**Kick-off memo: window cleaning robot**

Householders with tall or upper-floor windows can't reach the outside safely. Retail partners want an affordable window cleaning robot that clings to a framed pane, wipes it and finds its own way. We plan 60,000 a year.

**Use**
- It wipes one square metre in 7 minutes or less, at no more than 70 dB(A).
- It works on upright panes, wet with cleaning fluid, at 0 to 40 °C.
- Cloths are changed by hand, without tools.

**Size and mass**
- At most 325 mm long, 160 mm wide and 125 mm off the glass, to work behind shutters and grilles.
- At most 1.2 kg, cloths included.

**Staying up**
- At rest, with a friction of 0.3 on the glass, it holds at least 1.5 times its own weight.
- If the mains fail, it holds at least 1.2 times its weight for 15 minutes.
- It hangs on a 4 mm safety rope. The rope's fixing takes the jerk of a fall, counted as a steady 400 N.
- The user pulls it off the glass with one hand: up to 90 N, with the hand at one end of the grip.

**What it must work with**
- Our stock adapter: 24 V, 3.75 A, with a 5.5 × 2.5 mm barrel plug and an M8 × 0.75 screw collar. The rating plate will say 80 W.
- Our infrared remote control, used from the same side of the glass or from the other.

**Cost**
- Factory cost of 45 euros or less, without adapter and remote control.

Layout, materials, processes and suppliers are open. Please come back with a design, the reasons for it, and a plain statement of what still has to be tested.

---

## What holds 1.2 kg on wet glass

At the mass limit the robot weighs 11.8 N. Holding 1.5 times that at a friction of 0.3 takes 11.8 × 1.5 / 0.3 = 59 N of pressure on the glass. After a mains failure it takes 47 N. The other loads are the 400 N rope jerk and the 90 N pull on the grip.

| Question | Chosen | Alternative | Why it loses |
|---|---|---|---|
| Holding | Suction | Magnets, with a partner behind the pane | A second body to pay for; the force depends on the pane's thickness |
| Moving and wiping | Two round pads that seal, wipe and walk | Two tracks beside a fixed cloth | If tracks and cloth share 59 N equally, the tracks push 11.8 N of weight and 8.9 N of drag with 29.5 N: a friction of 0.7, on wet glass |
| Air | One fan for both pads | One fan per pad | A second motor and driver, against the cost aim |
| Wheel motor | Lying, with a worm | Upright, with a planetary gearbox | The can alone is 38 mm long; only 32 mm lies between floor and circuit board |

One pad stands still while the other turns. The drag and the still pad's own drive swing the body about that pad, then they swap. The body stays near level, and the moving pad turns so that its drag helps to lift it.

The pads are 145 mm across at 147 mm centres, so the robot is 292 mm long. The body is 138 mm wide: the cloths stand out 3.5 mm a side and meet the frame first.

## One fan, two pads

I count the suction over 132 mm of each pad, just inside the ring's rim: 2 × π/4 × 0.132² = 0.0274 m². At 2.7 kPa that gives 74 N.

The impeller is 68 mm across. At 23,300 rpm its tip runs at 83 m/s, and ρu² is 8.3 kPa, so it must turn a third of that into pressure. With an assumed leak of 5.3 l/s the air takes 14 W and the motor an estimated 45 W, its driver's limit. At 85% efficiency that is 0.016 N m, just over the 0.015 N m rated.

Air passes the cloths, the gaps round the wheel hubs and the grilles in the base. It cools the wheel motors, rises through the impeller and leaves by nine slots under the handle. These total about 740 mm², so it leaves at 7 m/s. The price is damp air over motors and gears. Whether they last in it is open: a wet endurance run must show if the motors need shielding.

A 14.8 V, 700 mAh pack holds 10.4 Wh. The fan then runs at about 19,000 rpm: 74 × (19/23.3)² = 49 N, for an estimated 26 W. A diode from each supply feeds the motor rail, so the changeover needs no software.

## Turning a pad that is sucked to the glass

A pad carries 37 N on a rim of 68.5 mm radius. At a friction of 0.3 to 0.5, with 0.17 N m for its felt seal, it slips at 0.93 to 1.4 N m. The drive is rated at 1.5 N m.

A worm stage of 40 : 1 and a spur stage of 40 : 12 give 133 : 1. With 57% assumed efficiency the motor gives 1.5 / (133 × 0.57) = 0.020 N m, against 0.085 N m at stall, and the pad turns at about 60 rpm.

- **Teeth:** 1.5 N m at 20 mm radius is 75 N. On 8 mm of module 1 acetal that is 75 / (8 × 0.39) = 24 MPa.
- **Worm:** its thrust is 0.45 N m / 16.1 mm = 28 N. A 623 ball bearing, held between the worm's collar and a clip, takes it both ways and spares the motor.
- **Output shaft:** 8 mm stainless steel in two flanged bronze bushes, 18 mm apart between middles.

The worm's lead angle of 6.6° isn't sure to lock, so the motor bridge shorts an idle motor. Gyroscope and motor current replace encoders and edge sensors, which serves the cost aim.

One square metre in 7 minutes is 16 mm/s along a 145 mm strip, without overlap. A 30° swing moves the body's centre 38 mm, so it may take 2.3 s. The pad turns more than twice in that time.

## Cloths, grip and rope

Each cloth stretches over a ring that snaps onto six catches. I estimate 25 N to peel a ring off by its edge and 110 N to pull it straight off, well above the pad's 37 N of suction.

With the hand at the handle's narrow end, the pull of 90 N acts about 51 mm from the neck's axis. The neck's screws stand in two pairs 31.1 mm apart, so each near screw takes 90/4 + 90 × 51 / (2 × 31.1) = 96 N. With 5.2 mm of full thread in the neck, the shear is 96 / (π × 2.9 × 5.2) = 2 MPa. The shell is 3.5 mm thick under the neck.

At each tip a rope eye on the shell is tied to the rim by a web. It also stands 2 mm deep in a cup of the base, so both mouldings share the jerk. The cup at the lamps' end is a slot with more play, so the rope is tied at the socket's end.

## Materials at 60,000 a year

This volume pays for moulds, and both drives use the same parts.

| Pieces | Material | Process | Reason or demand |
|---|---|---|---|
| Base, inner cover | PC-ABS | Injection moulding | Tough; carry drives and vacuum |
| Shell, neck, handle, fan cover, cleaning wheels, cloth rings | ABS | Injection moulding | Cheap, good surface; draft |
| Gear housings and caps, air guide | PA6-GF30 | Injection moulding | Stiff seats for bearings and motors |
| Output gears, worm wheels | Acetal | Moulded on their metal cores; worm wheels then hobbed | Run well on brass |
| Worms, pinions, impeller hub | Brass C360 | Turned; pinions hobbed | True bores |
| Output shafts | Stainless 303 | Turned, flats milled | Wet end |
| Impeller, shroud | PBT-GF30 | Moulded, welded | Stiff at speed |
| Cloths | Microfibre | Sewn, hemmed | Wipe and seal |
| Fan pads, lead seals | Silicone | Pressed | Soft |
| Gaskets, wheel seals | Foam, felt | Die cut | Take up scatter |
| Circuit boards | FR4 | Etched, populated | Main board varnished |

Motors, bushes, bearings, pins, battery, button, socket, plugs and screws are bought.

## Wires away from water and wheels

The main board stands above the vacuum chamber at one end, the battery beside the chamber at the other. Silicone seals close the walls where motor leads pass, and keep the damp exhaust off the board. No cable crosses a moving joint. One infrared receiver looks up through shell thinned to 1.2 mm; another looks down through a window in the base.

## Built from the base up

Each drive is filled, set in the base and closed by its cap. Then come the chamber's cover, fan, board and battery. The finished top is plugged in, lowered and held by six screws from below. Seals, wheels and cloths go on last.

For service, pull off the cloth rings: a driver then reaches all six screws. The shell's leads have loops, so the top can be lifted before unplugging.

## Check against the brief

- **Size:** met, 292 × 145 × 112 mm against 325 × 160 × 125 mm.
- **Mass:** 1.1 kg estimated; to be weighed.
- **Grip at rest:** 74 × 0.3 / 10.8 = 2.1 times the weight by calculation; suction to be tested.
- **Mains failure:** 1.4 times the weight, and 10.4 Wh / 26 W = 24 minutes by calculation; to be tested.
- **Power:** not shown yet. In rated running, fan 45, wheels 24 + 7 and logic 1 make about 77 W, but the gears' efficiency is assumed, so this must be measured. The plate's 80 W stands for normal running. For moments, with the fan and one wheel at their limits, it draws 3.65 A, or 88 W, against the adapter's 3.75 A; with only 0.1 A to spare, this peak must be measured, and the wheels' current limit lowered if the peak passes 3.75 A.
- **Adapter plug:** met, by a 5.5 × 2.5 mm socket with 3 mm of M8 × 0.75 thread above its nut for the collar.
- **Rope, 400 N:** not shown. The web's root and the eye's contact with its cup may yield a little. Whether a fall may leave such a mark is a question to the buyer, still unanswered. The stress at both places must be worked out and, if it is too high, the web made thicker before release, which may leave sink marks on the shell. Then the fixing is to be tested by dropping.
- **Handle, 90 N:** the pull puts 2 MPa on the neck's threads, against a shear strength of roughly 20 MPa for ABS. Tightening force and creep aren't in that sum and must be worked out; the whole handle to be tested.
- **Wiping time, noise, cloth change, temperature, remote control:** to be tested. Against noise, the fan is held between a foam gasket and silicone pads. The board's heat, estimated at 2.5 W, must be measured in warm air.
- **Cost:** not costed. One fan, brushed wheel motors, no encoders and two equal drives serve it.

Weak spots, all still open:

- During a step the still pad alone grips with 37 × 0.3 = 11.1 N, barely more than the weight of 10.8 N, and less than the 11.8 N at the mass limit. At 38 W the fan would give it 33 × 0.3 = 9.9 N, too little; hence the 45 W. With the body level, the weight also twists that pad with 10.8 × 0.0735 = 0.79 N m, and the cloth holds 37 × 0.3 × 0.0685 = 0.76 N m. So the controller steps with the body near level, the moving pad turning so that its own drag of 0.76 N m takes up nearly all of that twist. To climb, the still pad's drive must give the missing 0.03 N m, and its cloth must hold that besides the weight. The price is more noise and slower travel sideways, and the fan has nothing in hand against a larger leak. On slippery glass the robot may still sag: it needs more suction or less mass, and the grip on wet glass must be tested before release. The fan's motor, at 0.016 N m just over its rating, must be replaced by a stronger one, and its heat tested too.
- Both pads share one vacuum, so a pad that loses its seal weakens the other. Hence framed panes only; the grip that is left then must be worked out.
- At the motor's limit of 2.1 N m the shaft's flats press the ABS wheel with about 38 MPa, near its yield. Stalls must be short, and before release the flats must be made longer or the motor's limit set lower.

design.py (build123d, millimetres) builds the pieces and their assembly, and ends with product, the parts list, where each made piece names the folder of its shop programs. Its other words: bodies: what moves as one, the first standing still; joins: how the copies of a body hold; joints: a tree, each at 0 in the pose drawn; holds_by: the pair that keeps a setting, or hand, or load; stops: copies that meet at the end of a range; couples: gears, screws, belts and cables; cables: drawn only; order: each copy with the way it comes from, and how far; show: about six seconds of the product at work; yearly: how many are made in a year; spec: the ratings, loads, sizes and flows of such a product; drives: what moves each axis. Part 1 of 3:

FILE: design.py
"""Twin-pad window cleaning robot, 80 W. z points away from the glass, y along the body toward the lamps."""
import functools
import math

from build123d import *


# ---- moulding
WALL = 2  # outer mouldings
INNER_WALL = 1.8  # hidden mouldings
DRAFT = 1
PIN_DRAFT = 0.6  # ribs, bosses and bores
PLAY = 0.2  # between mouldings that go into each other
CORNER, ROOT = 0.9, 0.7  # roundings inside: where walls meet, and at the foot of a rib, boss or blade
SHUT_OFF = 3  # the least lean of faces on which a mould's halves shut

# ---- screws for plastics: thread, head, head height, pilot hole, clearance hole, boss
LARGE = dict(d=2.9, head=5.5, high=2.4, pilot=2.3, clear=3.2, boss=6)
SMALL = dict(d=2.2, head=4.2, high=1.8, pilot=1.75, clear=2.5, boss=5)
LONG_SCREW, SHORT_SCREW, SMALL_SCREW = 13, 9.5, 6.5

# ---- axes
WHEEL_Y = 73.5  # from the fan's axis to each wheel's

# ---- body: an oblong with half-round ends
END_Y = 70  # centres of the round ends
BODY_R = 69
BASE_Z = 22  # underside of the black band
FLOOR_Z = BASE_Z + WALL
SEAM_Z = 31
BASE_EDGE = 1.5
LIP_H, LIP_R, REBATE_CORNER = 2, 67.9, 0.4  # the base's lip inside the shell's rim
# The shell's side from the seam up: radius, height, rounding. The skirt runs in a soft wave into a full, round flank.
SIDE = [(BODY_R, SEAM_Z, 0), (68.3, 38.3, 10), (65.9, 42.3, 20), (62.7, 50, 45), (51.5, 68, 0)]
TOP_Z, TOP_R = 72, 950  # the top is an arch along the body
# Two sections each of the sloping shoulder and of the waisted crown on it: height, centres of the ends, their radius, half width in the middle.
SHOULDER = [(30, END_Y, 114, 117), (67, END_Y, 41, 44)]
CROWN = [(58, 71, 54.5, 53), (73, 65.5, 45, 40.5)]
SHOULDER_BLEND, CROWN_BLEND, CROWN_EDGE = 8, 8, 4
ROPE_Y, ROPE_D = 131, 5
ROPE_EYE_D, ROPE_TIE_W, ROPE_TIE_ROOT = ROPE_D + 2 * WALL, 6, 0.5  # the shell's eye, and the web that ties it to the rim
ROPE_CUP_BORE, ROPE_CUP_LEAD = ROPE_EYE_D + 2 * PLAY, 0.3  # the eye stands in a cup of the base, which so shares the rope's jerk
ROPE_CUP_SLOT = 1  # the cup at the lamps' end is longer by this, for the mouldings' scatter
SCALLOP_W, SCALLOP_Z, SCALLOP_FLOOR, SCALLOP_EDGE = 12, 38.5, 1.5, 1
NOTCH_W, NOTCH_Y, NOTCH_Z = 17, 124, 27.5  # the rope passes under the band here
CASE_SCREW_R, CASE_SCREW_ANGLE = 60, 30  # a driver passes the wheels once the rings are off
WELL_Z, WELL_D = 33, 6.6  # screw wells in the base

# ---- on top of the shell
BUTTON_Y, SOCKET_Y, LABEL_Y, BADGE_Y, LAMP_Y = -81, -106, -60, 70.5, 87.5
BUTTON_D, BEZEL_D, BEZEL_H, KEY_D, KEY_H, KEY_TRAVEL = 12, 17.6, 2, 11.2, 3.8, 1
BUTTON_DEPTH, BUTTON_TAGS, BUTTON_NUT = 10, 3, 14
SOCKET_D, SOCKET_H, SOCKET_NUT = 8, 5, 10  # for a 5.5 x 2.5 barrel plug with an M8 x 0.75 collar
SOCKET_DEPTH, SOCKET_TAGS, SOCKET_FLANGE, SOCKET_FLANGE_T = 9.5, 3, 11, 2  # a hexagon, which two cheeks in the shell keep from turning
NUT_H, PANEL_PITCH = 2, 0.75
SEAT = 0.2  # depth of the flat seats on the arch
LABEL, LABEL_CORNER, BADGE, FILM = (48, 15), 2, (41, 19), 0.3
LAMP_PITCH, LENS_D = 10.5, 5.4
LENS_STEM, LENS_HEAD, LENS_L, LENS_GRIP = 4, 1.2, 7.5, 5

# ---- handle
NECK_Z, NECK_R, NECK_TOP_R = 71, 30.5, 25.5
HANDLE_Z, HANDLE_EDGE = 93, 2.5  # its flat underside
HANDLE_SEAM_Z, HANDLE_TILT = 103.5, 4  # the seam rises toward the wide end
TAIL_Y, TAIL_R, HEAD_Y, HEAD_R = -51, 24, 27, 31.5  # the teardrop at the seam
TAIL_FOOT_R, HEAD_FOOT_R = 23, 29  # and at the underside
CAP_RIM, CAP_H, CAP_BEVEL, CAP_CROWN_R = 1, 5, 30, 170
BEVEL_BLEND, RIM_BLEND, PANEL_BLEND, SEAM_GROOVE = 5, 1, 1, 0.4
PANEL_TIP_Y, PANEL_END_Y, PANEL_TIP_W, PANEL_END_W, PANEL_DEPTH = -55.5, 22, 13, 35, 2.2  # the sunk V
NECK_SCREW_R, NECK_BORE_R, SHELL_BORE_R = 22, 17, 24
NECK_RELIEF, NECK_RELIEF_DEPTH = (19.4, 24.4), 0.6  # the bowl bears on the neck's rim and bosses, and its gate lies between them
NECK_RING_R, NECK_RING_Z = 26.5, 67.5  # a thick ring in the shell takes the handle's pull
CAP_SCREWS = [(0, -64, 95), (-17, 41, 101), (17, 41, 101)]  # x, y, height of the head's seat
BOWL_BOSS_D, BOWL_BOSS_Z, BOWL_RIB_X, BOWL_RIB_Y, BOWL_RIB_T = 8, 98.5, 19.4, (-58, 40), 1.4  # bosses and ribs take a pull on the tail to the neck
VENT_W, VENT_PITCH = 3.4, 5.4  # exhaust slots under the handle
VENT_ROWS = [(-44, 5, 28), (41, 4, 21)]  # middle, count, length

# ---- pads
PAD_R, CLOTH_T, HEM_Z = 72.5, 3, 16
RING_R, RING_BORE_R = PAD_R - CLOTH_T, 50
RING_Z, RING_FLAT_R, RING_RIM_Z = 16.5, 54.5, 9  # its back: a flat under the wheel, then a cone

# ---- cleaning wheel and its ring
RING_RIBS, WHEEL_RIBS, RIB_T, RIB_Z = 24, 12, 1.4, 4
WHEEL_TOP = RING_Z + WALL
HUB_Z, HUB_DISC_R, HUB_D, WHEEL_PORT_R = 10, 21, 14, 30  # the air passes between the hub's disc and the port's edge
GUSSET_Z, GUSSET_R = 20.5, 14  # gussets over the ribs keep the shaft's flats from spreading the hub: their top, and where they begin to slope
CATCHES, CATCH_W, CATCH_R, CATCH_Z, CATCH_TIP_Z, CATCH_GAP = 6, 8, 51.2, 9, 6, 0.05  # the small gap keeps the air out
BARB, BARB_RAMP = 0.6, 57  # 30 N to press the ring on; 110 N to pull it straight off, 25 N to peel it off by its edge
CATCH_POINT, SLOT_CHAMFER, CENTRING = 2, 1.2, 2.5  # lead-ins: on each side of a catch, of a slot, and on the ribs that centre the ring
SEAL_RADII, SEAL_T = (32, 38), 4.5  # soft felt, squeezed by a fifth; it drags with 0.17 N m

# ---- wheel drive, about the wheel's axis: a worm stage and a spur stage, 133 : 1. The motor lies along y
PRESSURE_ANGLE, MESH_PLAY, END_PLAY = 20, 0.05, 0.2  # the mesh's play is on each centre distance, for the housing's scatter
WORM_MODULE, WORM_TEETH, WORM_PITCH_D, WORM_BACKLASH = 0.8, 40, 7, 0.05
LEAD_ANGLE = math.degrees(math.asin(WORM_MODULE / WORM_PITCH_D))
LEAD = math.pi * WORM_MODULE / math.cos(math.radians(LEAD_ANGLE))
WORM_WHEEL_R = WORM_TEETH * LEAD / math.tau  # pitch radius
SPUR_MODULE, PINION_TEETH, PINION_SHIFT, GEAR_TEETH, SPUR_BACKLASH = 1, 12, 0.4, 40, 0.06
SPUR_CENTRES = SPUR_MODULE * ((PINION_TEETH + GEAR_TEETH) / 2 + PINION_SHIFT) + MESH_PLAY
WORM_X, WORM_Z = 38, 38.5  # the motor's axis; its face lies on y = 0
PIN_X = WORM_X - WORM_PITCH_D / 2 - WORM_WHEEL_R - MESH_PLAY
PIN_Y = math.sqrt(SPUR_CENTRES**2 - PIN_X**2)
PIN_D, PIN_L, PIN_Z, PIN_BOSS_D, PIN_GRIP = 4, 24, 22.3, 7.6, 0.04  # ISO 8734 dowel, on which the pinion runs; the cap bears its other end
WORM_MESH, WORM_L, WORM_COLLAR_L, WORM_COLLAR_D = 11.5, 18, 4, 4.8  # from the collar's end, which lies against the bearing
WORM_BORE, RELIEF_D, WORM_RELIEF_L = 2.98, 3.1, 10  # on 3 mm motor shafts; the relief keeps the grip short and the press's force low
BEARING_Y, BEARING_D, BEARING_W, BEARING_SLOT = PIN_Y + WORM_MESH, 10, 4, 7  # ball bearing 623: takes the worm's side load, and its thrust both ways
CLIP_GROOVE, CLIP_D, CLIP_T, CLIP_PLAY = 1.9, 4.5, 0.5, 0.05  # DIN 6799
WORM_WHEEL_W, WORM_WHEEL_RIM_R, WORM_WHEEL_GATE_R = 6, 12.9, 9.7
PINION_Z, PINION_W, PINION_L, PINION_HUB_D, PINION_BORE = 26.5, 8.8, 15.7, 9, 4.03
GEAR_Z, GEAR_W, GEAR_RIM_R, GEAR_WEB_Z, GEAR_HUB_D, GEAR_GATE_R, WEB = 26.8, 8, 16, 31, 12.5, 12, 2.4
BUSH_BORE, BUSH_D, BUSH_L, BUSH_FLANGE_D, BUSH_FLANGE_T = 8, 12, 8, 16, 2  # ISO 2795 flanged bush
BUSH_GRIP = 0.09  # the output gear's hub keeps both bushes in their seats
LOWER_BUSH_Z, UPPER_BUSH_Z = 28.5, 42.5  # the seats of their flanges
GEAR_HUB_Z = (LOWER_BUSH_Z + BUSH_FLANGE_T + END_PLAY, UPPER_BUSH_Z - BUSH_FLANGE_T - END_PLAY)
SHAFT_D, SHAFT_Z, SHAFT_L, SHAFT_END = 7.95, HUB_Z + WALL, 36, 0.5
FLATS, FLATS_L, SHAFT_THREAD, SHAFT_TAP_L, SHAFT_DRILL_L = 5, 10, 3, 7, 9
WASHER = (3.2, 9, 0.8)  # ISO 7093 M3
CASE_R, CASE_PIN_R, CASE_Z, CASE_TOP = 21.7, 17.6, FLOOR_Z + 0.3, WORM_Z + BEARING_D / 2  # the gear housing, inside
EAR_R, EAR_ANGLES, MOTOR_EAR = 27, (101, 235), (48.5, 9)
CAP_PEGS, CAP_PEG_D, CRUSH_RIB = [(-22.5, -10.5), (46, 21.5)], 2.5, 0.15  # they locate the cap, by a hole and a slot; their ribs give, and take up the scatter
PIN_PLAY = 0.02
POST_CORE_Z = 29.5  # the posts under the ears are cored from below
MOTOR_D, MOTOR_L, MOTOR_CAP, MOTOR_TAGS, MOTOR_TAG_R = 27.7, 37.8, 5.5, 4, 9  # 385 can
MOTOR_BOSS_D, MOTOR_BOSS_H, MOTOR_SHAFT_D, MOTOR_SHAFT_L, MOTOR_SCREW_R = 10, 2, 3, 36.5, 8
MOTOR_PLATE_W, MOTOR_THREAD, MOTOR_CLEAR = 15, 2.5, 2.8
GRILLE_RADII, GRILLE_BAR = (24.3, 29.5), 2
GRILLE = [(start + k * step, start + (k + 1) * step) for start, step in ((110, 29), (245, 27)) for k in range(4)]  # openings, from and to; the last blow on the motor

# ---- vacuum chamber, inside
COVER_FOOT, COVER_Z, COLLAR_Z = FLOOR_Z + 1, 51.5, 53.5
CHAMBER_R, CHAMBER_FAN_R, MOTOR_BOX_R, MOTOR_BOX_Y = 30.5, 44, 14.7, (-44.5, 5)
GEAR_BAY = [(53, -2, 0), (53, 17, 6), (44, 39.5, 7), (6, 39.5, 10), (-14, 26, 0)]  # round a gear housing: x, y, rounding
CHAMBER_GASKET_T, CHAMBER_GASKET_W = 1.5, 4.2  # closed-cell foam like the other gaskets, squeezed by a third
COVER_SCREW_Z, CUP_CORE = 32, 1.8
LEAD_Y, LEAD_NOTCH, LEAD_D, LEAD_PITCH, LEAD_SQUEEZE = -40, (7, 4.5), 1.4, 2.6, 0.12  # the motor's leads leave here
FUNNEL = [(38, COLLAR_Z + 1, 0), (37.6, 43.5, 1.5), (18.5, 39, 1.5), (17, 36, 0), (12.3, 36, 0)]
EYE_COLLAR_R, EYE_COLLAR_Z = 13.5, 38.6  # it stands in the impeller's eye, so that little air runs back
# Forks that grip the leads one over the other, away from the seam: x, y, top, the leads' diameter.
FORKS = {"supply": (-50.8, 0, 52, 1.4), "wheel A": (-47.6, 0, 52, LEAD_D), "button": (47.6, 0, 52, 1), "battery": (50.8, 0, 52, 1.6),
         "supply loop": (-24, -62, 60, 1.4), "button loop": (24, -62, 60, 1)}
FORK_W, FORK_T, FORK_DEPTH, FORK_GRIP = 5, 1.2, 7.5, 0.1

# ---- fan
FAN_GASKET = (38.5, 44, 3)  # radii, thickness
GUIDE_Z, GUIDE_R, OUTLET_RADII, OUTLET_ANGLE = COLLAR_Z + 2, 44, (28, 37.5), 140
FAN_MOTOR_Z = GUIDE_Z + WALL
FAN_MOTOR_D, FAN_MOTOR_L, FAN_BOSS_D, FAN_SHAFT_D, FAN_SHAFT_L, FAN_SCREW_R = 28, 30, 9, 3, 14.5, 9.5
IMPELLER_R, IMPELLER_Z, IMPELLER_T, IMPELLER_HUB_D, IMPELLER_HUB_Z = 34, 51, 1.5, 11, 43
INSERT_D, INSERT_BORE, INSERT_RELIEF_L, INSERT_L = 6, 2.99, 5.5, IMPELLER_Z + IMPELLER_T - IMPELLER_HUB_Z
BLADES, BLADE_T, BLADE_IN_R, BLADE_WRAP, BLADE_SUNK = 11, 1.3, 17.5, 52, 0.4
SHROUD = [(IMPELLER_R, 46.5, 0), (16.5, 42.5, 3), (14, 39, 3), (14, 36.8, 0)]  # its inner face, down to the eye
FAN_LUG, LUG_D, PAD_D, PAD_FLANGE_D, PAD_FLANGE_T = (25, 42), 11, 7, 10, 1.5
PAD_WASHER = (2.7, 8, 0.8)  # DIN 9021 M2.5, wider than the lug's hole
FAN_POST_Z = FAN_MOTOR_Z + WALL + PAD_FLANGE_T - 0.2
HOOD_R, HOOD_TOP_R, HOOD_Z, HOOD_NOTCH, HOOD_FLAT_Y = 42, 36, 67, (8.4, 3.6), 41.6
OUTLET_RING = (28, 33, 3)  # radii, thickness

# ---- electrics
BOARD_T, BOARD_Z, BOARD_R, BOARD_EDGE_Y = 1.6, 56, 46, 63.5
BOARD_SCREWS = [(-27, 79), (27, 79), (-20, 90.5), (20, 90.5)]
BOARD_HOLE = 2.5
PORT, PORT_D, PORT_RING, PORT_SEAT = (6, 90), 2, (2.75, 6, 4), 1.6  # the pressure sensor's way into the chamber
EYE, EYE_D, EYE_WALL = (-12.3, 94), 7, 1.2  # the upper infrared receiver looks through a thin place in the shell
# JST side-entry sockets: pitch, width beyond the outer pins, depth, height.
SERIES = {"PH": (2, 5.9, 6, 5.5), "XH": (2.5, 7.5, 7.5, 6), "GH": (1.25, 4.5, 4.05, 4.25)}
MOUTH_Y, PLUG_OUT, PLUG_GRIP = BOARD_EDGE_Y + 0.8, 2, 0.04
# Along the board's straight edge: series, ways, x.
SOCKETS = {"receiver": ("GH", 5, -38.5), "supply": ("PH", 4, -25.5), "wheel A": ("PH", 2, -13), "fan": ("XH", 3, 0),
           "button": ("GH", 2, 11.5), "battery": ("XH", 4, 23.7), "wheel B": ("PH", 2, 37)}
RECEIVER_AT, RECEIVER, RECEIVER_Z, RECEIVER_SCREW_Y = (-58, 24), (14, 36), 29.5, 14.5
RECEIVER_LEAD_Y, RECEIVER_LEAD_PITCH = 8.5, 2.6
WINDOW_Y, WINDOW, WINDOW_LAP, WINDOW_T = 22, (8, 14), 2.5, 0.5
SOUND_AT, SOUND_D, SOUND_PITCH = (-17, 118), 3, 4.6  # holes in the base, for the buzzer's sound
BATTERY_AT, BATTERY, POCKET, POCKET_H, TAPE = (45, -60), (20, 46, 29), (20.6, 50), 12, (16, 40, 1)


# ---------------------------------------------------------------- helpers
def lean(height, angle=DRAFT):
    return abs(height) * math.tan(math.radians(angle))


def polar(r, angle, y=0):
    return r * math.cos(math.radians(angle)), y + r * math.sin(math.radians(angle))


def both_ends(places):
    """The places, and the same again turned half round about the fan's axis."""
    return [*places, *[(-x, -y) for x, y in places]]


def peg(d, z0, z1, angle=PIN_DRAFT, mode=Mode.ADD):
    """A round boss or hole of diameter d at z0, which narrows toward z1 (widens, if the angle is negative)."""
    ends = (d / 2, d / 2 - lean(z1 - z0, angle))[:: 1 if z1 > z0 else -1]
    with Locations((0, 0, (z0 + z1) / 2)):
        if angle:
            Cone(*ends, abs(z1 - z0), mode=mode)
        else:
            Cylinder(d / 2, abs(z1 - z0), mode=mode)


def peg_tube(d, bore, z0, z1):
    """A cored boss whose free end lies at z0."""
    with BuildPart() as tube:
        peg(d, z0, z1, -PIN_DRAFT)
        peg(bore, z0, z1, mode=Mode.SUBTRACT)
    return tube.part


def drafted(outline, z0, z1, angle=DRAFT):
    """A prism that narrows from z0 to z1. outline(inset) draws its section."""
    with BuildPart() as prism:
        for z, inset in ((z0, 0), (z1, lean(z1 - z0, angle))):
            with BuildSketch(Plane.XY.offset(z)):
                outline(inset)
        loft(ruled=True)
    return prism.part


def rib(length, width, z0, z1, angle=PIN_DRAFT, corner=0):
    """A drafted bar along x that narrows from z0 to z1."""
    if corner:
        return drafted(lambda i: RectangleRounded(length - 2 * i, width - 2 * i, corner - i), z0, z1, angle)
    return drafted(lambda i: Rectangle(length - 2 * i, width - 2 * i), z0, z1, angle)


def profile(corners):
    """A face through corners (a, b) or (a, b, rounding)."""
    with BuildSketch() as face:
        with BuildLine():
            Polyline(*[c[:2] for c in corners], close=True)
        make_face()
        for c in corners:
            if len(c) > 2 and c[2] > 0:
                fillet(face.vertices().sort_by_distance((*c[:2], 0))[0], c[2])
    return face.sketch


def turned(corners):
    """The solid that a profile of (radius, height) gives about z."""
    with BuildPart() as solid:
        with BuildSketch(Plane.XZ):
            add(profile(corners))
        revolve(axis=Axis.Z)
    return solid.part


def oblong(corners):
    """A profile of (radius, height) carried round the body's outline."""
    with BuildPart() as solid:
        with BuildSketch(Plane.XZ) as section:
            add(profile(corners))
            mirror(about=Plane.YZ)
        extrude(amount=END_Y, both=True)
        for turn in (0, 180):
            with BuildPart(mode=Mode.PRIVATE) as end:
                with BuildSketch(Plane.XZ):
                    add(profile(corners))
                revolve(axis=Axis.Z, revolution_arc=180)
            with Locations(Rot(0, 0, turn) * Pos(0, END_Y, 0)):
                add(end.part)
    return solid.part


def inset_line(corners, t):
    """An outward-facing line of (radius, height, rounding), moved into the material by t."""
    ways = [(Vector(*b[:2]) - Vector(*a[:2])).normalized() for a, b in zip(corners, corners[1:])]
    moved = []
    for c, a, b in zip(corners, [ways[0], *ways], [*ways, ways[-1]]):
        shift = Vector(-a.Y - b.Y, a.X + b.X) * (t / (1 + a.dot(b)))
        rounding = c[2] and max(c[2] - t * math.copysign(1, a.cross(b).Z), 0.5)
        moved.append((c[0] + shift.X, c[1] + shift.Y, rounding))
    return moved


def sharp_edges(part, where):
    """The edges of a part at which its faces meet at an angle, and whose middle lies where asked."""
    found = []
    for edge in part.edges():
        if where(middle := edge.position_at(0.5)):
            normals = [face.normal_at(middle) for face in part.faces() if any(edge.is_same(e) for e in face.edges())]
            if len(normals) == 2 and normals[0].get_angle(normals[1]) > 5:
                found.append(edge)
    return found


def on_top(y, sink=0):
    """The place on the shell's arch at y, square to it, and sunk by so much."""
    tilt = -math.degrees(math.asin(y / TOP_R))
    return Pos(0, 0, TOP_Z - TOP_R) * Rot(tilt, 0, 0) * Pos(0, 0, TOP_R - sink)


CASE_SCREWS = both_ends([(CASE_SCREW_R, 0), *[polar(CASE_SCREW_R, 90 + s * CASE_SCREW_ANGLE, END_Y) for s in (-1, 1)]])
NECK_SCREWS = [polar(NECK_SCREW_R, 45 + 90 * k) for k in range(4)]
LAMPS = [(k * LAMP_PITCH, LAMP_Y) for k in (-1, 0, 1)]
LENS_Z = on_top(LAMP_Y).position.Z - LENS_HEAD + 0.2  # the seat under a lens's head
OVER_EYE = Pos(EYE[0], 0) * on_top(EYE[1] + 1, EYE_WALL)
NECK_PAD_Z = NECK_Z - WALL
HANDLE_SEAM = Plane(Pos(0, 0, HANDLE_SEAM_Z) * Rot(HANDLE_TILT, 0, 0))
DRIVES = [Rot(0, 0, turn) * Pos(0, WHEEL_Y, 0) for turn in (180, 0)]  # A at the cord's end, B at the lamps'
CASE_EARS = [(MOTOR_EAR, 0), *[(polar(EAR_R, angle), angle) for angle in EAR_ANGLES]]  # place, and the way it stands out
EARS = [place for place, _ in CASE_EARS]
PIN, PIN_ANGLE = (PIN_X, PIN_Y), math.degrees(math.atan2(PIN_Y, PIN_X))
PEG_ANGLE = math.degrees(math.atan2(CAP_PEGS[1][1] - CAP_PEGS[0][1], CAP_PEGS[1][0] - CAP_PEGS[0][0]))
COVER_EARS = [(polar(CHAMBER_R + 7.5, 140, WHEEL_Y), 140), ((16, WHEEL_Y + GEAR_BAY[3][1] + 7.5), 90), ((WORM_X + MOTOR_BOX_R + 7.5, WHEEL_Y - 8), 0),
              (polar(CHAMBER_FAN_R + 7.5, 152), 152)]
COVER_SCREWS = both_ends([place for place, _ in COVER_EARS])
COVER_CUPS = [Rot(0, 0, turn) * Pos(*place) * Rot(0, 0, way) for turn in (0, 180) for place, way in COVER_EARS]
FAN_LUGS = both_ends([FAN_LUG, (-FAN_LUG[0], FAN_LUG[1])])
FAN_SCREWS = [polar(FAN_SCREW_R, 30 + 120 * k) for k in range(3)]
RECEIVER_SCREWS = [(RECEIVER_AT[0], RECEIVER_AT[1] + s * RECEIVER_SCREW_Y) for s in (-1, 1)]
LEAD_X = WORM_X + MOTOR_BOX_R + INNER_WALL / 2 + 0.4  # the middle of the wall that the motor's leads pass
ON_MOTOR = Plane((WORM_X, 0, WORM_Z), x_dir=(-1, 0, 0), z_dir=(0, 1, 0)).location


# ---------------------------------------------------------------- shell
def waisted(y, r, waist):
    """Two round ends of radius r at +y and -y, joined by arcs: hollow if the waist is less than r, else full."""
    flank = (waist**2 + y**2 - r**2) / (2 * (r - waist))
    k = r / (r + flank)
    tx, ty = k * (waist + flank), y * (1 - k)
    with BuildSketch() as outline:
        with BuildLine():
            for s in (1, -1):
                ThreePointArc((s * tx, -s * ty), (s * waist, 0), (s * tx, s * ty))
                ThreePointArc((s * tx, s * ty), (0, s * (y + r)), (-s * tx, s * ty))
        make_face()
    return outline.sketch


def scallop(t):
    """The upright channel over the rope hole, grown by t."""
    with BuildPart() as channel:
        with Locations((0, ROPE_Y + SCALLOP_W, 0)):
            add(drafted(lambda i: SlotCenterToCenter(2 * SCALLOP_W, SCALLOP_W + 2 * t - 2 * i, rotation=90), SCALLOP_Z - t, TOP_Z, -DRAFT))
        fillet(channel.faces().sort_by(Axis.Z)[0].edges(), SCALLOP_FLOOR + t)
    return channel.part


def sloping(sections, t):
    """A solid between two waisted sections, or what lies deeper than t under its sides."""
    (z0, _, _, waist0), (z1, _, _, waist1) = sections
    slope = math.atan2(z1 - z0, waist0 - waist1)
    inward, down = t * math.sin(slope), t * math.cos(slope)
    with BuildPart() as solid:
        for z, y, r, waist in sections:
            with BuildSketch(Plane.XY.offset(z - down)):
                add(waisted(y, r - inward, waist - inward))
        loft(ruled=True)
    return solid.part


@functools.cache
def shell_body(t=0):
    """The shell as a solid, or what lies deeper than t inside it. Skirt, flank, shoulder and crown all run into each other without an edge."""
    side, foot, crown_z = inset_line(SIDE, t), SEAM_Z - t, CROWN[0][0] - t
    on_arch = lambda p: math.hypot(p.Y, p.Z - TOP_Z + TOP_R) > TOP_R - t - 0.01
    with BuildPart() as body:
        add(oblong([(0, foot), (side[0][0], foot), *side[1:], (0, side[-1][1])]))
        add(sloping(SHOULDER, t), mode=Mode.INTERSECT)
        fillet(sharp_edges(body.part, lambda p: abs(p.Z - crown_z) < SHOULDER_BLEND / 2), SHOULDER_BLEND - t)
        add(sloping(CROWN, t))
        with Locations((0, 0, TOP_Z - TOP_R)):
            Cylinder(TOP_R - t, 3 * BODY_R, rotation=(0, 90, 0), mode=Mode.INTERSECT)
        fillet(sharp_edges(body.part, lambda p: p.Z > crown_z and not on_arch(p)), CROWN_BLEND + t)
        fillet(sharp_edges(body.part, on_arch), CROWN_EDGE - t)
        with PolarLocations(0, 2):
            add(scallop(t), mode=Mode.SUBTRACT)
        fillet(sharp_edges(body.part, lambda p: abs(p.X) < SCALLOP_W and abs(p.Y) > ROPE_Y - SCALLOP_W and p.Z > SCALLOP_Z - t - 1), SCALLOP_EDGE)
    return body.part


def make_shell():
    tie_z = SEAM_Z + LIP_H + PLAY
    with BuildPart() as room:
        add(shell_body(WALL))
        pad_r = NECK_R + WALL + 1  # a flat pad under the neck, and the ring under that
        add(turned([(0, NECK_RING_Z), (NECK_RING_R, NECK_RING_Z), (NECK_RING_R + 0.3, NECK_PAD_Z, CORNER), (pad_r, NECK_PAD_Z), (pad_r + 3 * WALL, TOP_Z), (0, TOP_Z)]), mode=Mode.SUBTRACT)
        for y, d in ((BUTTON_Y, BUTTON_NUT + 4), (SOCKET_Y, SOCKET_FLANGE + 4)):  # and under button and socket
            with Locations(on_top(y)):
                peg(d, -SEAT - WALL, 0, -30, Mode.SUBTRACT)
        flange = on_top(SOCKET_Y, SEAT + WALL + SOCKET_FLANGE_T).position
        with Locations((0, flange.Y)), GridLocations(SOCKET_FLANGE + PLAY + RIB_T, 0, 2, 1):  # cheeks beside the socket's hexagon
            add(rib(RIB_T, SOCKET_D, flange.Z - 0.5, TOP_Z, -PIN_DRAFT), mode=Mode.SUBTRACT)
        with Locations(*CASE_SCREWS):
            add(peg_tube(LARGE["boss"], LARGE["pilot"] + 0.1, WELL_Z + WALL, TOP_Z), mode=Mode.SUBTRACT)  # cored up to the wall
        with Locations(OVER_EYE):
            peg(EYE_D, 0, -WALL, -30)
        with Locations(*LAMPS):
            peg(LENS_STEM + 2.8, LENS_Z - LENS_GRIP + 1, TOP_Z, -DRAFT, Mode.SUBTRACT)
        with Locations(*both_ends([(0, ROPE_Y)])):  # the rope's eye, tied to the rim
            peg(ROPE_EYE_D, SEAM_Z, SCALLOP_Z, -DRAFT, Mode.SUBTRACT)
        with Locations(*both_ends([(0, ROPE_Y + ROPE_D + 1)])):
            add(rib(ROPE_TIE_W, 2 * ROPE_D, tie_z, SCALLOP_Z, -DRAFT), mode=Mode.SUBTRACT)
        under_tie = room.edges().filter_by(GeomType.CIRCLE).filter_by_position(Axis.Z, tie_z - 0.01, tie_z + 0.01)
        fillet([edge for edge in under_tie if edge.radius < ROPE_EYE_D], ROPE_TIE_ROOT)
    with BuildPart() as shell:
        add(shell_body())
        add(room.part, mode=Mode.SUBTRACT)
        with BuildPart(mode=Mode.SUBTRACT) as rebate:  # for the base's lip
            add(drafted(lambda i: SlotCenterToCenter(2 * END_Y, 2 * (LIP_R + 0.1 - i), rotation=90), SEAM_Z, SEAM_Z + LIP_H + PLAY, 2))
            fillet(rebate.faces().sort_by(Axis.Z)[-1].edges(), REBATE_CORNER)
            add(drafted(lambda i: SlotCenterToCenter(2 * END_Y, 2 * (LIP_R - 2 - i), rotation=90), SEAM_Z, SEAM_Z + LIP_H + PLAY, 0), mode=Mode.SUBTRACT)
        peg(2 * (NECK_R + PLAY), NECK_Z, TOP_Z + 1, -DRAFT, Mode.SUBTRACT)  # the neck's seat
        with BuildSketch(Plane.XY.offset(NECK_Z)):  # air passage into the neck
            Circle(SHELL_BORE_R)
            with Locations(*NECK_SCREWS):
                Circle(LARGE["boss"] / 2 + 1.5, mode=Mode.SUBTRACT)
                Circle(LARGE["clear"] / 2)
        extrude(amount=NECK_RING_Z - NECK_Z, mode=Mode.SUBTRACT)
        for y, seat, hole in ((BUTTON_Y, BEZEL_D + 2 * PLAY, BUTTON_D), (SOCKET_Y, SOCKET_NUT + 2, SOCKET_D)):
            with Locations(on_top(y, SEAT)):
                peg(seat, 0, 1, -30, Mode.SUBTRACT)
            middle = on_top(y, SEAT + WALL / 2).position
            with Locations((0, middle.Y, 0)):
                peg(hole + 0.4, middle.Z - 2 * WALL, middle.Z + 2 * WALL, 0, Mode.SUBTRACT)
        with BuildSketch(Plane(on_top(LABEL_Y, SEAT))):
            RectangleRounded(LABEL[0] + 2 * PLAY, LABEL[1] + 2 * PLAY, LABEL_CORNER + PLAY)
        with BuildSketch(Plane(on_top(BADGE_Y, SEAT))):
            SlotOverall(BADGE[0] + 2 * PLAY, BADGE[1] + 2 * PLAY)
        extrude(amount=1, dir=(0, 0, 1), mode=Mode.SUBTRACT)
        with Locations(*LAMPS):
            peg(LENS_D + 0.1, LENS_Z, TOP_Z, 0, Mode.SUBTRACT)
            peg(LENS_STEM - 0.08, LENS_Z - LENS_GRIP, LENS_Z, 0, Mode.SUBTRACT)
        with Locations(*both_ends([(0, ROPE_Y)])):
            peg(ROPE_D, SEAM_Z, SCALLOP_Z, -DRAFT, Mode.SUBTRACT)
    return shell.part


def make_warning_label():
    with BuildPart() as label:
        with BuildSketch():
            RectangleRounded(*LABEL, LABEL_CORNER)
        extrude(amount=FILM)
    return label.part


def make_badge():
    with BuildPart() as badge:
        with BuildSketch():
            SlotOverall(*BADGE)
        extrude(amount=FILM)
    return badge.part


def make_lens():
    """A light pipe, pressed into the shell from outside."""
    r, stem = LENS_D / 2, LENS_STEM / 2
    with BuildPart() as lens:
        add(turned([(0, -LENS_L), (stem - 0.5, -LENS_L), (stem - 0.2, -LENS_GRIP + 1.5), (stem, -LENS_GRIP + 2.2), (stem, 0), (r, 0), (r, LENS_HEAD, 0.4), (0, LENS_HEAD)]))
    return lens.part


# ---------------------------------------------------------------- handle
def teardrop(tail_r, head_r):
    a = math.asin((head_r - tail_r) / (HEAD_Y - TAIL_Y))
    tail = lambda s: (s * tail_r * math.cos(a), TAIL_Y - tail_r * math.sin(a))
    head = lambda s: (s * head_r * math.cos(a), HEAD_Y - head_r * math.sin(a))
    with BuildSketch() as outline:
        with BuildLine():
            Line(tail(1), head(1))
            ThreePointArc(head(1), (0, HEAD_Y + head_r), head(-1))
            Line(head(-1), tail(-1))
            ThreePointArc(tail(-1), (0, TAIL_Y - tail_r), tail(1))
        make_face()
    return outline.sketch


def tear_loft(*levels):
    """A solid through teardrops, each given by its plane and its inset from the seam's outline."""
    with BuildPart() as solid:
        for plane, inset in levels:
            with BuildSketch(plane):
                add(teardrop(TAIL_R - inset, HEAD_R - inset))
        loft(ruled=True)
    return solid.part


def over_seam(z):
    return Plane(Pos(0, 0, z) * HANDLE_SEAM.location)


def neck_body(t=0):
    slope = (NECK_R - NECK_TOP_R) / (HANDLE_Z - NECK_Z)
    return turned([(0, NECK_Z), (NECK_R - t, NECK_Z), (NECK_TOP_R - t + slope * t, HANDLE_Z - t), (0, HANDLE_Z - t)])


def make_neck():
    middle = (NECK_Z + HANDLE_Z) / 2
    with BuildPart() as room:
        add(neck_body(WALL))
        with Locations(*NECK_SCREWS):
            peg(LARGE["boss"] - 0.2, NECK_Z, HANDLE_Z, -PIN_DRAFT, Mode.SUBTRACT)
        with PolarLocations(NECK_SCREW_R + 5, 4, 45):
            add(rib(8, 1.1, NECK_Z + 1, HANDLE_Z, -PIN_DRAFT), mode=Mode.SUBTRACT)
    with BuildPart() as neck:
        add(neck_body())
        add(room.part, mode=Mode.SUBTRACT)
        peg(2 * (NECK_BORE_R + 1.3), HANDLE_Z, HANDLE_Z + WALL, 3)  # spigot for the bowl
        peg(2 * NECK_BORE_R, HANDLE_Z - WALL, HANDLE_Z + WALL, mode=Mode.SUBTRACT)
        with BuildSketch(Plane.XY.offset(HANDLE_Z)), PolarLocations(0, 4):
            add(sector(NECK_RELIEF, -45, 45, LARGE["boss"] + 1))
        extrude(amount=-NECK_RELIEF_DEPTH, mode=Mode.SUBTRACT)
        with Locations(*NECK_SCREWS):
            for z in (NECK_Z, HANDLE_Z):
                peg(LARGE["pilot"] + 0.1, z, middle, mode=Mode.SUBTRACT)
    return neck.part


@functools.cache
def bowl_body(t=0):
    with BuildPart() as body:
        with BuildSketch(Plane.XY.offset(HANDLE_Z + t)):
            add(teardrop(TAIL_FOOT_R - 0.8 * t, HEAD_FOOT_R - 0.8 * t))
        for z, inset in [(t / 10, t)] if t else [(-SEAM_GROOVE, 0), (0, SEAM_GROOVE)]:
            with BuildSketch(over_seam(z)):
                add(teardrop(TAIL_R - inset, HEAD_R - inset))
        loft(ruled=True)
        fillet(body.faces().sort_by(Axis.Z)[0].edges(), HANDLE_EDGE - 0.75 * t)
    return body.part


def bowl_ribs():
    """Two beams along the bowl, which pass the neck's bore and the screws' bosses, and gussets that tie them to the wall."""
    screw_y, floor = NECK_SCREWS[0][1], HANDLE_Z + WALL - 0.5
    under_cap = lambda y: (y, HANDLE_SEAM_Z + y * math.tan(math.radians(HANDLE_TILT)) + 1.4)
    start, end = BOWL_RIB_Y
    with BuildSketch() as section:
        top, root = HANDLE_SEAM_Z + CAP_H, HANDLE_Z + WALL
        half = BOWL_RIB_T / 2 + lean(top - root, PIN_DRAFT)
        add(profile([(0, floor), (half + ROOT + 0.1, floor), (half + ROOT + 0.1, root), (half, root, ROOT), (BOWL_RIB_T / 2, top), (0, top)]))
        mirror(about=Plane.YZ)
    with BuildPart() as beams:
        with BuildSketch(Plane.XZ), GridLocations(2 * BOWL_RIB_X, 0, 2, 1):
            add(section.sketch)
        extrude(amount=end - start, both=True)
        with BuildSketch(Plane.YZ):
            add(profile([(start, floor), (end, floor), (end, BOWL_BOSS_Z), under_cap(screw_y), under_cap(start + 20), (start, floor + 2.5)]))
        extrude(amount=HEAD_R, both=True, mode=Mode.INTERSECT)
    with BuildPart() as gussets:
        with GridLocations(2 * BOWL_RIB_X + 12, 2 * screw_y, 2, 2):
            add(rib(12, BOWL_RIB_T, BOWL_BOSS_Z + 2, floor, -PIN_DRAFT))
        add(bowl_body(WALL / 2), mode=Mode.INTERSECT)
    return beams.part + gussets.part


def make_handle_bowl():
    with BuildPart() as bowl:
        add(bowl_body())
        add(bowl_body(WALL), mode=Mode.SUBTRACT)
        add(bowl_ribs())
        with Locations(*NECK_SCREWS):
            peg(BOWL_BOSS_D, BOWL_BOSS_Z, HANDLE_Z + WALL, -PIN_DRAFT)
            peg(LARGE["clear"], HANDLE_Z, BOWL_BOSS_Z, -PIN_DRAFT, Mode.SUBTRACT)
        peg(2 * (NECK_BORE_R + 1.3 + PLAY / 2), HANDLE_Z, BOWL_BOSS_Z, -PIN_DRAFT, Mode.SUBTRACT)
        for y, count, length in VENT_ROWS:
            with BuildSketch(Plane.XY.offset(HANDLE_Z)):
                with Locations((0, y)), GridLocations(0, VENT_PITCH, 1, count):
                    SlotOverall(length, VENT_W)
            extrude(amount=WALL, mode=Mode.SUBTRACT)
        for x, y, z in CAP_SCREWS:  # sunk wells for the cap's screws
            with Locations((x, y)):
                peg(SMALL["head"] + 3.6, HANDLE_Z + 1, z + 1.5, DRAFT)
                peg(SMALL["head"] + 0.8, HANDLE_Z, z, DRAFT, Mode.SUBTRACT)
                peg(SMALL["clear"], z, z + 1.5, 0, Mode.SUBTRACT)
    return bowl.part


def cap_crown(t, sunk=False):
    """All that lies more than t under the cap's arched top, or under the floor of its sunk V."""
    dip = math.degrees(math.atan2(PANEL_DEPTH, PANEL_END_Y - PANEL_TIP_Y)) if sunk else 0
    with BuildPart() as crown:
        with Locations(HANDLE_SEAM.location * Pos(0, PANEL_END_Y, CAP_H) * Rot(dip, 0, 0) * Pos(0, 0, -CAP_CROWN_R)):
            Cylinder(CAP_CROWN_R - t, 8 * HEAD_R, rotation=(90, 0, 0))
    return crown.part


@functools.cache
def cap_body(t=0):
    """The handle's cap as a solid, or what lies deeper than t inside it."""
    run, height = 1 / math.tan(math.radians(CAP_BEVEL)), lambda p: HANDLE_SEAM.to_local_coords(p).Z
    with BuildPart() as panel:
        for z in (-3, CAP_H + 1):  # its walls lean about 33 degrees from upright
            grow = (z - CAP_H + 0.2) * (0.6 if z < 0 else 1) + 1.2 * t
            with BuildSketch(HANDLE_SEAM.offset(z)):
                tip, end = PANEL_TIP_W / 2 + grow, PANEL_END_W / 2 + 1 + grow
                add(profile([(-tip, PANEL_TIP_Y - grow, 1.5), (tip, PANEL_TIP_Y - grow, 1.5), (end, PANEL_END_Y + 7), (-end, PANEL_END_Y + 7)]))
        loft(ruled=True)
        add(cap_crown(t, sunk=True), mode=Mode.SUBTRACT)
    with BuildPart() as body:
        if t:
            add(tear_loft((over_seam(-WALL), 1.9 * t - 0.3), (over_seam(CAP_RIM), 1.9 * t + 0.2), (over_seam(CAP_H + 1), 1.9 * t + 0.2 + run * CAP_H)))
        else:
            add(tear_loft((HANDLE_SEAM, 0), (over_seam(CAP_RIM), 0.2), (over_seam(CAP_H + 1), 0.2 + run * CAP_H)))
        add(cap_crown(t), mode=Mode.INTERSECT)
        if t == 0:
            fillet(sharp_edges(body.part, lambda p: height(p) > CAP_RIM + 0.5), BEVEL_BLEND)
            fillet(sharp_edges(body.part, lambda p: height(p) > CAP_RIM / 2), RIM_BLEND)
        add(panel.part, mode=Mode.SUBTRACT)
        if t == 0:
            fillet(sharp_edges(body.part, lambda p: height(p) > CAP_H - p.X**2 / (2 * CAP_CROWN_R) - 0.1), PANEL_BLEND)
    return body.part


def make_handle_cap():
    with BuildPart() as room:
        add(cap_body(WALL))
        for x, y, z in CAP_SCREWS:
            with Locations((x, y)):
                peg(SMALL["boss"], z + 1.5, z + 15, -DRAFT, Mode.SUBTRACT)
    with BuildPart() as cap:
        add(cap_body())
        add(tear_loft((over_seam(-1.5), WALL + 0.45), (HANDLE_SEAM, WALL + PLAY)))  # lip inside the bowl
        for x, y, z in CAP_SCREWS:
            with Locations((x, y)):
                peg(SMALL["boss"], z + 1.5, z + 5, -DRAFT)
        add(room.part, mode=Mode.SUBTRACT)
        for x, y, z in CAP_SCREWS:
            with Locations((x, y)):
                peg(SMALL["pilot"] + 0.05, z + 1.5, z + SMALL_SCREW + 0.7, mode=Mode.SUBTRACT)
    return cap.part


# ---------------------------------------------------------------- cloth
RING_BACK = [(RING_R, CLOTH_T, 1), (RING_R - 0.1, RING_RIM_Z, 3), (RING_FLAT_R, RING_Z, 0)]


def make_cloth():
    """A microfibre bonnet: its face lies on the glass, its hem is drawn over the back of the ring."""
    inside = [(0, CLOTH_T, 0), *RING_BACK]
    with BuildPart() as cloth:
        add(turned([*inset_line(inside, -CLOTH_T), *inside[::-1]]))
        peg(2 * PAD_R + 1, HEM_Z, BASE_Z, 0, Mode.SUBTRACT)
    return cloth.part


# ---------------------------------------------------------------- wheel
BARB_R = CATCH_R + CATCH_GAP + lean(RING_Z - CATCH_Z, PIN_DRAFT) + BARB
BARB_Z = CATCH_Z - lean(BARB + CATCH_GAP, 90 - BARB_RAMP)


def ring_body(t=0):
    """All that the ring's rim and back enclose, deeper than t."""
    back = inset_line([(RING_R, CLOTH_T, 0), *RING_BACK[1:], (0, RING_Z, 0)], t)
    return turned([(0, CLOTH_T - t), (back[0][0] + (0.15 if t else 0), CLOTH_T - t, 0 if t else RING_BACK[0][2]), *back[1:]])


def make_cloth_ring():
    middle = (RING_BORE_R + RING_R) / 2
    with BuildPart() as ribs:
        with PolarLocations(middle + 1.5, RING_RIBS):
            add(rib(RING_R - RING_BORE_R, RIB_T, RING_Z, CLOTH_T))
        add(turned([(0, CATCH_Z), (CATCH_R + 2, CATCH_Z), (RING_R - 6, CLOTH_T + 0.8), (RING_R + 3, CLOTH_T + 0.8), (RING_R + 3, 0), (0, 0)]), mode=Mode.SUBTRACT)
        with PolarLocations(CATCH_R + CATCH_GAP + 0.9, CATCHES):  # the walls that the wheel's barbs hook under
            add(rib(1.8, CATCH_W + 4, RING_Z, CATCH_Z))
    with BuildPart() as room:
        add(ring_body(WALL))
        add(ribs.part, mode=Mode.SUBTRACT)
    with BuildPart() as slot:  # for a catch, chamfered where it comes in
        with BuildSketch(Plane.YZ.offset(CATCH_R + CATCH_GAP + 0.02)):
            half = CATCH_W / 2 + PLAY
            add(profile([(0, RING_Z - WALL), (half, RING_Z - WALL), (half, RING_Z - SLOT_CHAMFER), (half + SLOT_CHAMFER, RING_Z), (0, RING_Z)]))
            mirror(about=Plane.YZ)
        extrude(amount=-4)
    with BuildPart() as ring:
        add(ring_body())
        add(room.part, mode=Mode.SUBTRACT)
        peg(2 * RING_BORE_R, RING_Z - WALL, RING_Z, 0, Mode.SUBTRACT)
        with PolarLocations(0, CATCHES):
            add(slot.part, mode=Mode.SUBTRACT)
    return ring.part


def catch_half_width(z):
    return CATCH_W / 2 + lean(z, SHUT_OFF) - lean(RING_Z + 1, SHUT_OFF)


def barb_window():
    """The room over a barb, as wide as its catch. It widens upward."""
    with BuildPart() as window:
        for z in (BARB_Z, WHEEL_TOP + 1):
            with BuildSketch(Plane.XY.offset(z)), Locations((CATCH_R, 0)):
                Rectangle(CATCH_W / 2 + lean(z, SHUT_OFF), 2 * catch_half_width(z), align=(Align.MIN, Align.CENTER))
        loft(ruled=True)
    return window.part


def make_cleaning_wheel():
    hub_top, flange_r = SHAFT_Z + FLATS_L - 0.5, RING_FLAT_R - 0.5
    with BuildPart() as ribs:
        for turn, end in ((0, CATCH_R - 4), (360 / WHEEL_RIBS, RING_BORE_R - PLAY)):  # every second one centres the ring
            with PolarLocations((end + HUB_D / 2) / 2, WHEEL_RIBS // 2, turn):
                add(rib(end - HUB_D / 2, RIB_T + 0.2, WHEEL_TOP, RIB_Z))
        edge = RING_BORE_R - PLAY  # their cone meets the ring before the catches do
        add(turned([(HUB_D / 2 + 1, HUB_Z + 1), (HUB_D / 2 + 1.2, HUB_Z - 1), (HUB_DISC_R, RIB_Z), (edge - CENTRING, RIB_Z), (edge + CENTRING, 2 * CATCH_TIP_Z - RIB_Z),
                    (edge + CENTRING, RING_Z + 1), (WHEEL_PORT_R, RING_Z + 1), (HUB_DISC_R, HUB_Z + 1)]), mode=Mode.INTERSECT)
    with BuildPart() as gussets:
        with PolarLocations(HUB_DISC_R / 2, WHEEL_RIBS):
            add(rib(HUB_DISC_R - 1, RIB_T + 0.2, SHAFT_Z, GUSSET_Z))
        add(turned([(0, SHAFT_Z), (HUB_DISC_R, SHAFT_Z), (GUSSET_R, GUSSET_Z), (0, GUSSET_Z)]), mode=Mode.INTERSECT)
    with BuildPart() as catch:
        with BuildSketch(Plane.XZ):  # a lead-in of 27 degrees below the barb, the ramp above it
            back = CATCH_R + lean(RING_Z + 1 - CATCH_Z, PIN_DRAFT)
            add(profile([(CATCH_R - 1.4, RING_Z + 1), (CATCH_R - 1.1, CATCH_TIP_Z), (CATCH_R - 0.45, CATCH_TIP_Z), (BARB_R, BARB_Z - 0.2),
                         (BARB_R, BARB_Z), (back, CATCH_Z), (CATCH_R, RING_Z + 1)]))
        extrude(amount=CATCH_W, both=True)
        with BuildSketch(Plane.YZ):  # pointed, to find its slot
            half = catch_half_width(BARB_Z - 0.2)
            add(profile([(0, CATCH_TIP_Z), (half - CATCH_POINT, CATCH_TIP_Z), (half, BARB_Z - 0.2), (CATCH_W / 2, RING_Z + 1), (0, RING_Z + 1)]))
            mirror(about=Plane.YZ)
        extrude(amount=RING_R, mode=Mode.INTERSECT)
    with BuildPart() as wheel:
        add(turned([(WHEEL_PORT_R, RING_Z), (flange_r, RING_Z), (flange_r, WHEEL_TOP, 0.5), (WHEEL_PORT_R, WHEEL_TOP)]))
        with PolarLocations(0, CATCHES):
            add(barb_window(), mode=Mode.SUBTRACT)
        peg(2 * HUB_DISC_R, HUB_Z, SHAFT_Z, 0)
        peg(HUB_D, SHAFT_Z, hub_top, DRAFT)
        peg(WASHER[1] + 4, HUB_Z, HUB_Z - 2.5, 3)  # collar round the screw
        add(ribs.part)
        add(gussets.part)
        with PolarLocations(0, CATCHES):
            add(catch.part)
        peg(WASHER[1] + 0.8, HUB_Z, HUB_Z - 2.5, -3, Mode.SUBTRACT)
        with BuildSketch(Plane.XY.offset(SHAFT_Z)):  # the shaft's seat has no draft, so that the flats bear all along it
            Circle(BUSH_BORE / 2 + 0.05)
            Rectangle(2 * BUSH_BORE, FLATS + 0.06, mode=Mode.INTERSECT)
        extrude(amount=hub_top - SHAFT_Z, mode=Mode.SUBTRACT)
        peg(SHAFT_THREAD + 0.4, HUB_Z, SHAFT_Z, 0, Mode.SUBTRACT)
        chamfer([e for e in wheel.edges().group_by(Axis.Z)[-1] if e.length < HUB_D], 0.4)
    return wheel.part

def flat_ring(inner_r, outer_r, thickness):
    with BuildPart() as ring:
        with BuildSketch():
            Circle(outer_r)
            Circle(inner_r, mode=Mode.SUBTRACT)
        extrude(amount=thickness)
    return ring.part


def make_wheel_seal():
    return flat_ring(*SEAL_RADII, SEAL_T)


# ---------------------------------------------------------------- wheel drive
def make_output_shaft():
    """Its lower end lies on z = 0. Knurled where the output gear is moulded on."""
    with BuildPart() as shaft:
        peg(SHAFT_D, 0, SHAFT_L, 0)
        chamfer(shaft.edges().filter_by(GeomType.CIRCLE), SHAFT_END)
        with Locations((0, 0, FLATS_L / 2)), GridLocations(0, FLATS + SHAFT_D, 1, 2):
            Box(2 * SHAFT_D, SHAFT_D, FLATS_L, mode=Mode.SUBTRACT)
        core = SHAFT_THREAD / 2 - 0.25
        add(turned([(0, 0), (SHAFT_THREAD / 2 + 0.3, 0), (SHAFT_THREAD / 2, 0.3), (SHAFT_THREAD / 2, SHAFT_TAP_L), (core, SHAFT_TAP_L),
                    (core, SHAFT_DRILL_L), (0, SHAFT_DRILL_L + lean(core, 31))]), mode=Mode.SUBTRACT)
    return shaft.part


def teeth(module, count, backlash, shift=0, helix=0):
    """Involute teeth with round roots, cut square to their axis. One of them lies on +x."""
    slant, normal = math.cos(math.radians(helix)), math.tan(math.radians(PRESSURE_ANGLE))
    pitch_r, pressure = module * count / slant / 2, math.atan(normal / slant)
    base_r, root_r, tip_r = pitch_r * math.cos(pressure), pitch_r + (shift - 1.25) * module, pitch_r + (shift + 1) * module
    thickness = (module * (math.pi / 2 + 2 * shift * normal) - backlash) / slant
    involute = lambda a: math.tan(a) - a
    half = lambda r: math.degrees(thickness / (2 * pitch_r) + involute(pressure) - involute(math.acos(base_r / r)))
    foot_r, step = max(base_r + 0.01, root_r + 0.4 * module), 360 / count
    with BuildSketch() as outline:
        with BuildLine():
            for k in range(count):
                rise, fall = ([polar(r, k * step + s * half(r)) for r in (foot_r, 0.6 * foot_r + 0.4 * tip_r, tip_r)] for s in (-1, 1))
                ThreePointArc(*rise)
                ThreePointArc(rise[-1], polar(tip_r, k * step), fall[-1])
                ThreePointArc(*fall[::-1])
                ThreePointArc(fall[0], polar(root_r, (k + 0.5) * step), polar(foot_r, (k + 1) * step - half(foot_r)))
        make_face()
    return outline.sketch


def make_output_gear():
    """Its rim hangs down round the lower bush, and leaves room above for the worm wheel."""
    with BuildPart() as gear:
        with BuildSketch(Plane.XY.offset(GEAR_Z)):
            add(teeth(SPUR_MODULE, GEAR_TEETH, SPUR_BACKLASH))
        extrude(amount=GEAR_W)
        for face, web, end in ((GEAR_Z, GEAR_WEB_Z, GEAR_HUB_Z[0]), (GEAR_Z + GEAR_W, GEAR_WEB_Z + WEB, GEAR_HUB_Z[1])):  # cored from both sides
            peg(2 * GEAR_RIM_R, face, web, 3, Mode.SUBTRACT)
            peg(GEAR_HUB_D, web, end, DRAFT)
        with PolarLocations(GEAR_GATE_R, 3):  # three gates in a ring keep it round
            peg(WEB, GEAR_WEB_Z, GEAR_Z, 3)
        peg(SHAFT_D, *GEAR_HUB_Z, 0, Mode.SUBTRACT)
    return gear.part


def make_pinion():
    """Its lower end lies on z = 0. The hub is knurled, and the worm wheel is moulded on it."""
    with BuildPart() as pinion:
        with BuildSketch():
            add(teeth(SPUR_MODULE, PINION_TEETH, SPUR_BACKLASH, PINION_SHIFT))
        extrude(amount=PINION_W)
        peg(PINION_HUB_D, PINION_W, PINION_L, 0)
        peg(PINION_BORE, 0, PINION_L, 0, Mode.SUBTRACT)
        peg(PINION_BORE + 0.6, PINION_L, PINION_L - 0.3, 45, Mode.SUBTRACT)
    return pinion.part


def worm_wheel_blank():
    """As moulded, before it is hobbed. Its middle lies on z = 0."""
    face, tip_d = WORM_WHEEL_W / 2, 2 * (WORM_WHEEL_R + WORM_MODULE)
    with BuildPart() as blank:
        peg(tip_d + 0.02, -face, face, -0.5)
        for s in (-1, 1):  # a web in the middle, cored from both sides
            peg(2 * WORM_WHEEL_RIM_R, s * face, s * WEB / 2, 3, Mode.SUBTRACT)
            peg(PINION_HUB_D + 2 * WALL, s * WEB / 2, s * face, DRAFT)
        with PolarLocations(WORM_WHEEL_GATE_R, 3):
            peg(WEB, WEB / 2, face, 3)
        peg(PINION_HUB_D, -face, face, 0, Mode.SUBTRACT)
    return blank.part


def make_worm_wheel():
    """Right-handed teeth, slanted by the worm's lead angle."""
    twist = math.degrees(lean(WORM_WHEEL_W / 2, LEAD_ANGLE) / WORM_WHEEL_R)
    with BuildPart() as wheel:
        for s in (-1, 1):
            with BuildSketch(Plane.XY.offset(s * WORM_WHEEL_W / 2).rotated((0, 0, s * twist))):
                add(teeth(WORM_MODULE, WORM_TEETH, WORM_BACKLASH, helix=LEAD_ANGLE))
        loft(ruled=True)
        add(worm_wheel_blank(), mode=Mode.INTERSECT)
    return wheel.part


WORM_ROOT_R, WORM_TIP_R = WORM_PITCH_D / 2 - 1.25 * WORM_MODULE, WORM_PITCH_D / 2 + WORM_MODULE


def groove_width(r):
    return LEAD / 2 + WORM_BACKLASH + 2 * (r - WORM_PITCH_D / 2) * math.tan(math.radians(PRESSURE_ANGLE))


def make_worm():
    """One start, right-handed. The collar's end lies on z = 0."""
    with BuildPart() as groove:
        with BuildLine() as path:
            Helix(LEAD, LEAD, WORM_PITCH_D / 2)
        with BuildSketch(Plane.XZ):
            add(profile([(r, s * groove_width(r) / 2) for r, s in ((WORM_ROOT_R, -1), (WORM_TIP_R + 0.1, -1), (WORM_TIP_R + 0.1, 1), (WORM_ROOT_R, 1))]))
        sweep(path=path.wire(), is_frenet=True)
    bore, relief, collar = WORM_BORE / 2, RELIEF_D / 2, WORM_COLLAR_D / 2
    with BuildPart() as worm:
        add(turned([(relief + 0.15, 0), (collar, 0), (collar, WORM_COLLAR_L), (WORM_TIP_R, WORM_COLLAR_L), (WORM_TIP_R, WORM_L - WORM_TIP_R + collar), (collar, WORM_L),
                    (bore, WORM_L), (bore, WORM_RELIEF_L), (relief, WORM_RELIEF_L), (relief, 0.15)]))
        for k in range(-4, 3):
            with Locations((0, 0, WORM_MESH + k * LEAD)):
                add(groove.part, mode=Mode.SUBTRACT)
    return worm.part


def case_outline(t):
    """The gear housing in plan, t outside its inner face: a round for each gear, a bay for the worm, and outside a block for its bearing."""
    x1, y0, y1 = WORM_X + BEARING_D / 2 + t, WALL - 0.1 - t, BEARING_Y - INNER_WALL + t
    with Locations(PIN):
        Circle(CASE_PIN_R + t)
    with Locations((PIN_X, y0 - WALL)):
        Rectangle(2 * CASE_PIN_R, 2 * WALL, mode=Mode.SUBTRACT)
    Circle(CASE_R + t)
    with Locations(((PIN_X + x1) / 2, (y0 + y1) / 2)):
        Rectangle(x1 - PIN_X, y1 - y0)
    if t > INNER_WALL * 0.7:
        with Locations((WORM_X, BEARING_Y - BEARING_W / 2)):
            RectangleRounded(BEARING_D + 2 * t, 3 * BEARING_W + 2 * t, t + 1.7)


def with_ears(t):
    case_outline(t)
    for place, angle in CASE_EARS:
        with Locations(Pos(place) * Rot(0, 0, angle) * Pos(-2.5, 0)):
            SlotCenterToCenter(5, LARGE["boss"] + 1)
    with Locations(*CAP_PEGS):
        Circle(CAP_PEG_D / 2 + INNER_WALL)
    with Locations(*EARS):
        Circle(LARGE["clear"] / 2, mode=Mode.SUBTRACT)


def case_body(t, z):
    def outline(inset):
        with BuildSketch() as plan:
            case_outline(t - inset)
            if t == 0:
                fillet(plan.vertices(), CORNER + ROOT - inset)
        add(plan.sketch)

    with BuildPart() as body:
        add(drafted(outline, CASE_TOP, z, PIN_DRAFT))
        fillet(body.faces().sort_by(Axis.Z)[0].edges(), CORNER + 0.6 * t)
    return body.part


def upright_slot(width, y0, y1, z):
    """A slot along the worm's axis from y0 to y1, half round about z and open at the top of the housing."""
    with BuildPart() as slot:
        with Locations((WORM_X, (y0 + y1) / 2)):
            add(rib(width, y1 - y0, z, CASE_TOP, -PIN_DRAFT))
            with Locations((0, 0, z)):
                Cylinder(width / 2, y1 - y0, rotation=(90, 0, 0))
    return slot.part


def locating_peg():
    """Pointed, with four crush ribs."""
    top, r = CASE_TOP + INNER_WALL, CAP_PEG_D / 2
    with BuildPart() as ribbed:
        with BuildSketch(Plane.XY.offset(CASE_TOP)):
            Circle(r - CRUSH_RIB)
            with PolarLocations(r - 2 * CRUSH_RIB, 4, PEG_ANGLE):
                Circle(2 * CRUSH_RIB)
        extrude(amount=INNER_WALL + 1)
        peg(CAP_PEG_D - 1 + 2 * lean(INNER_WALL + 1, 25), CASE_TOP, top + 1, 25, Mode.INTERSECT)
    return ribbed.part
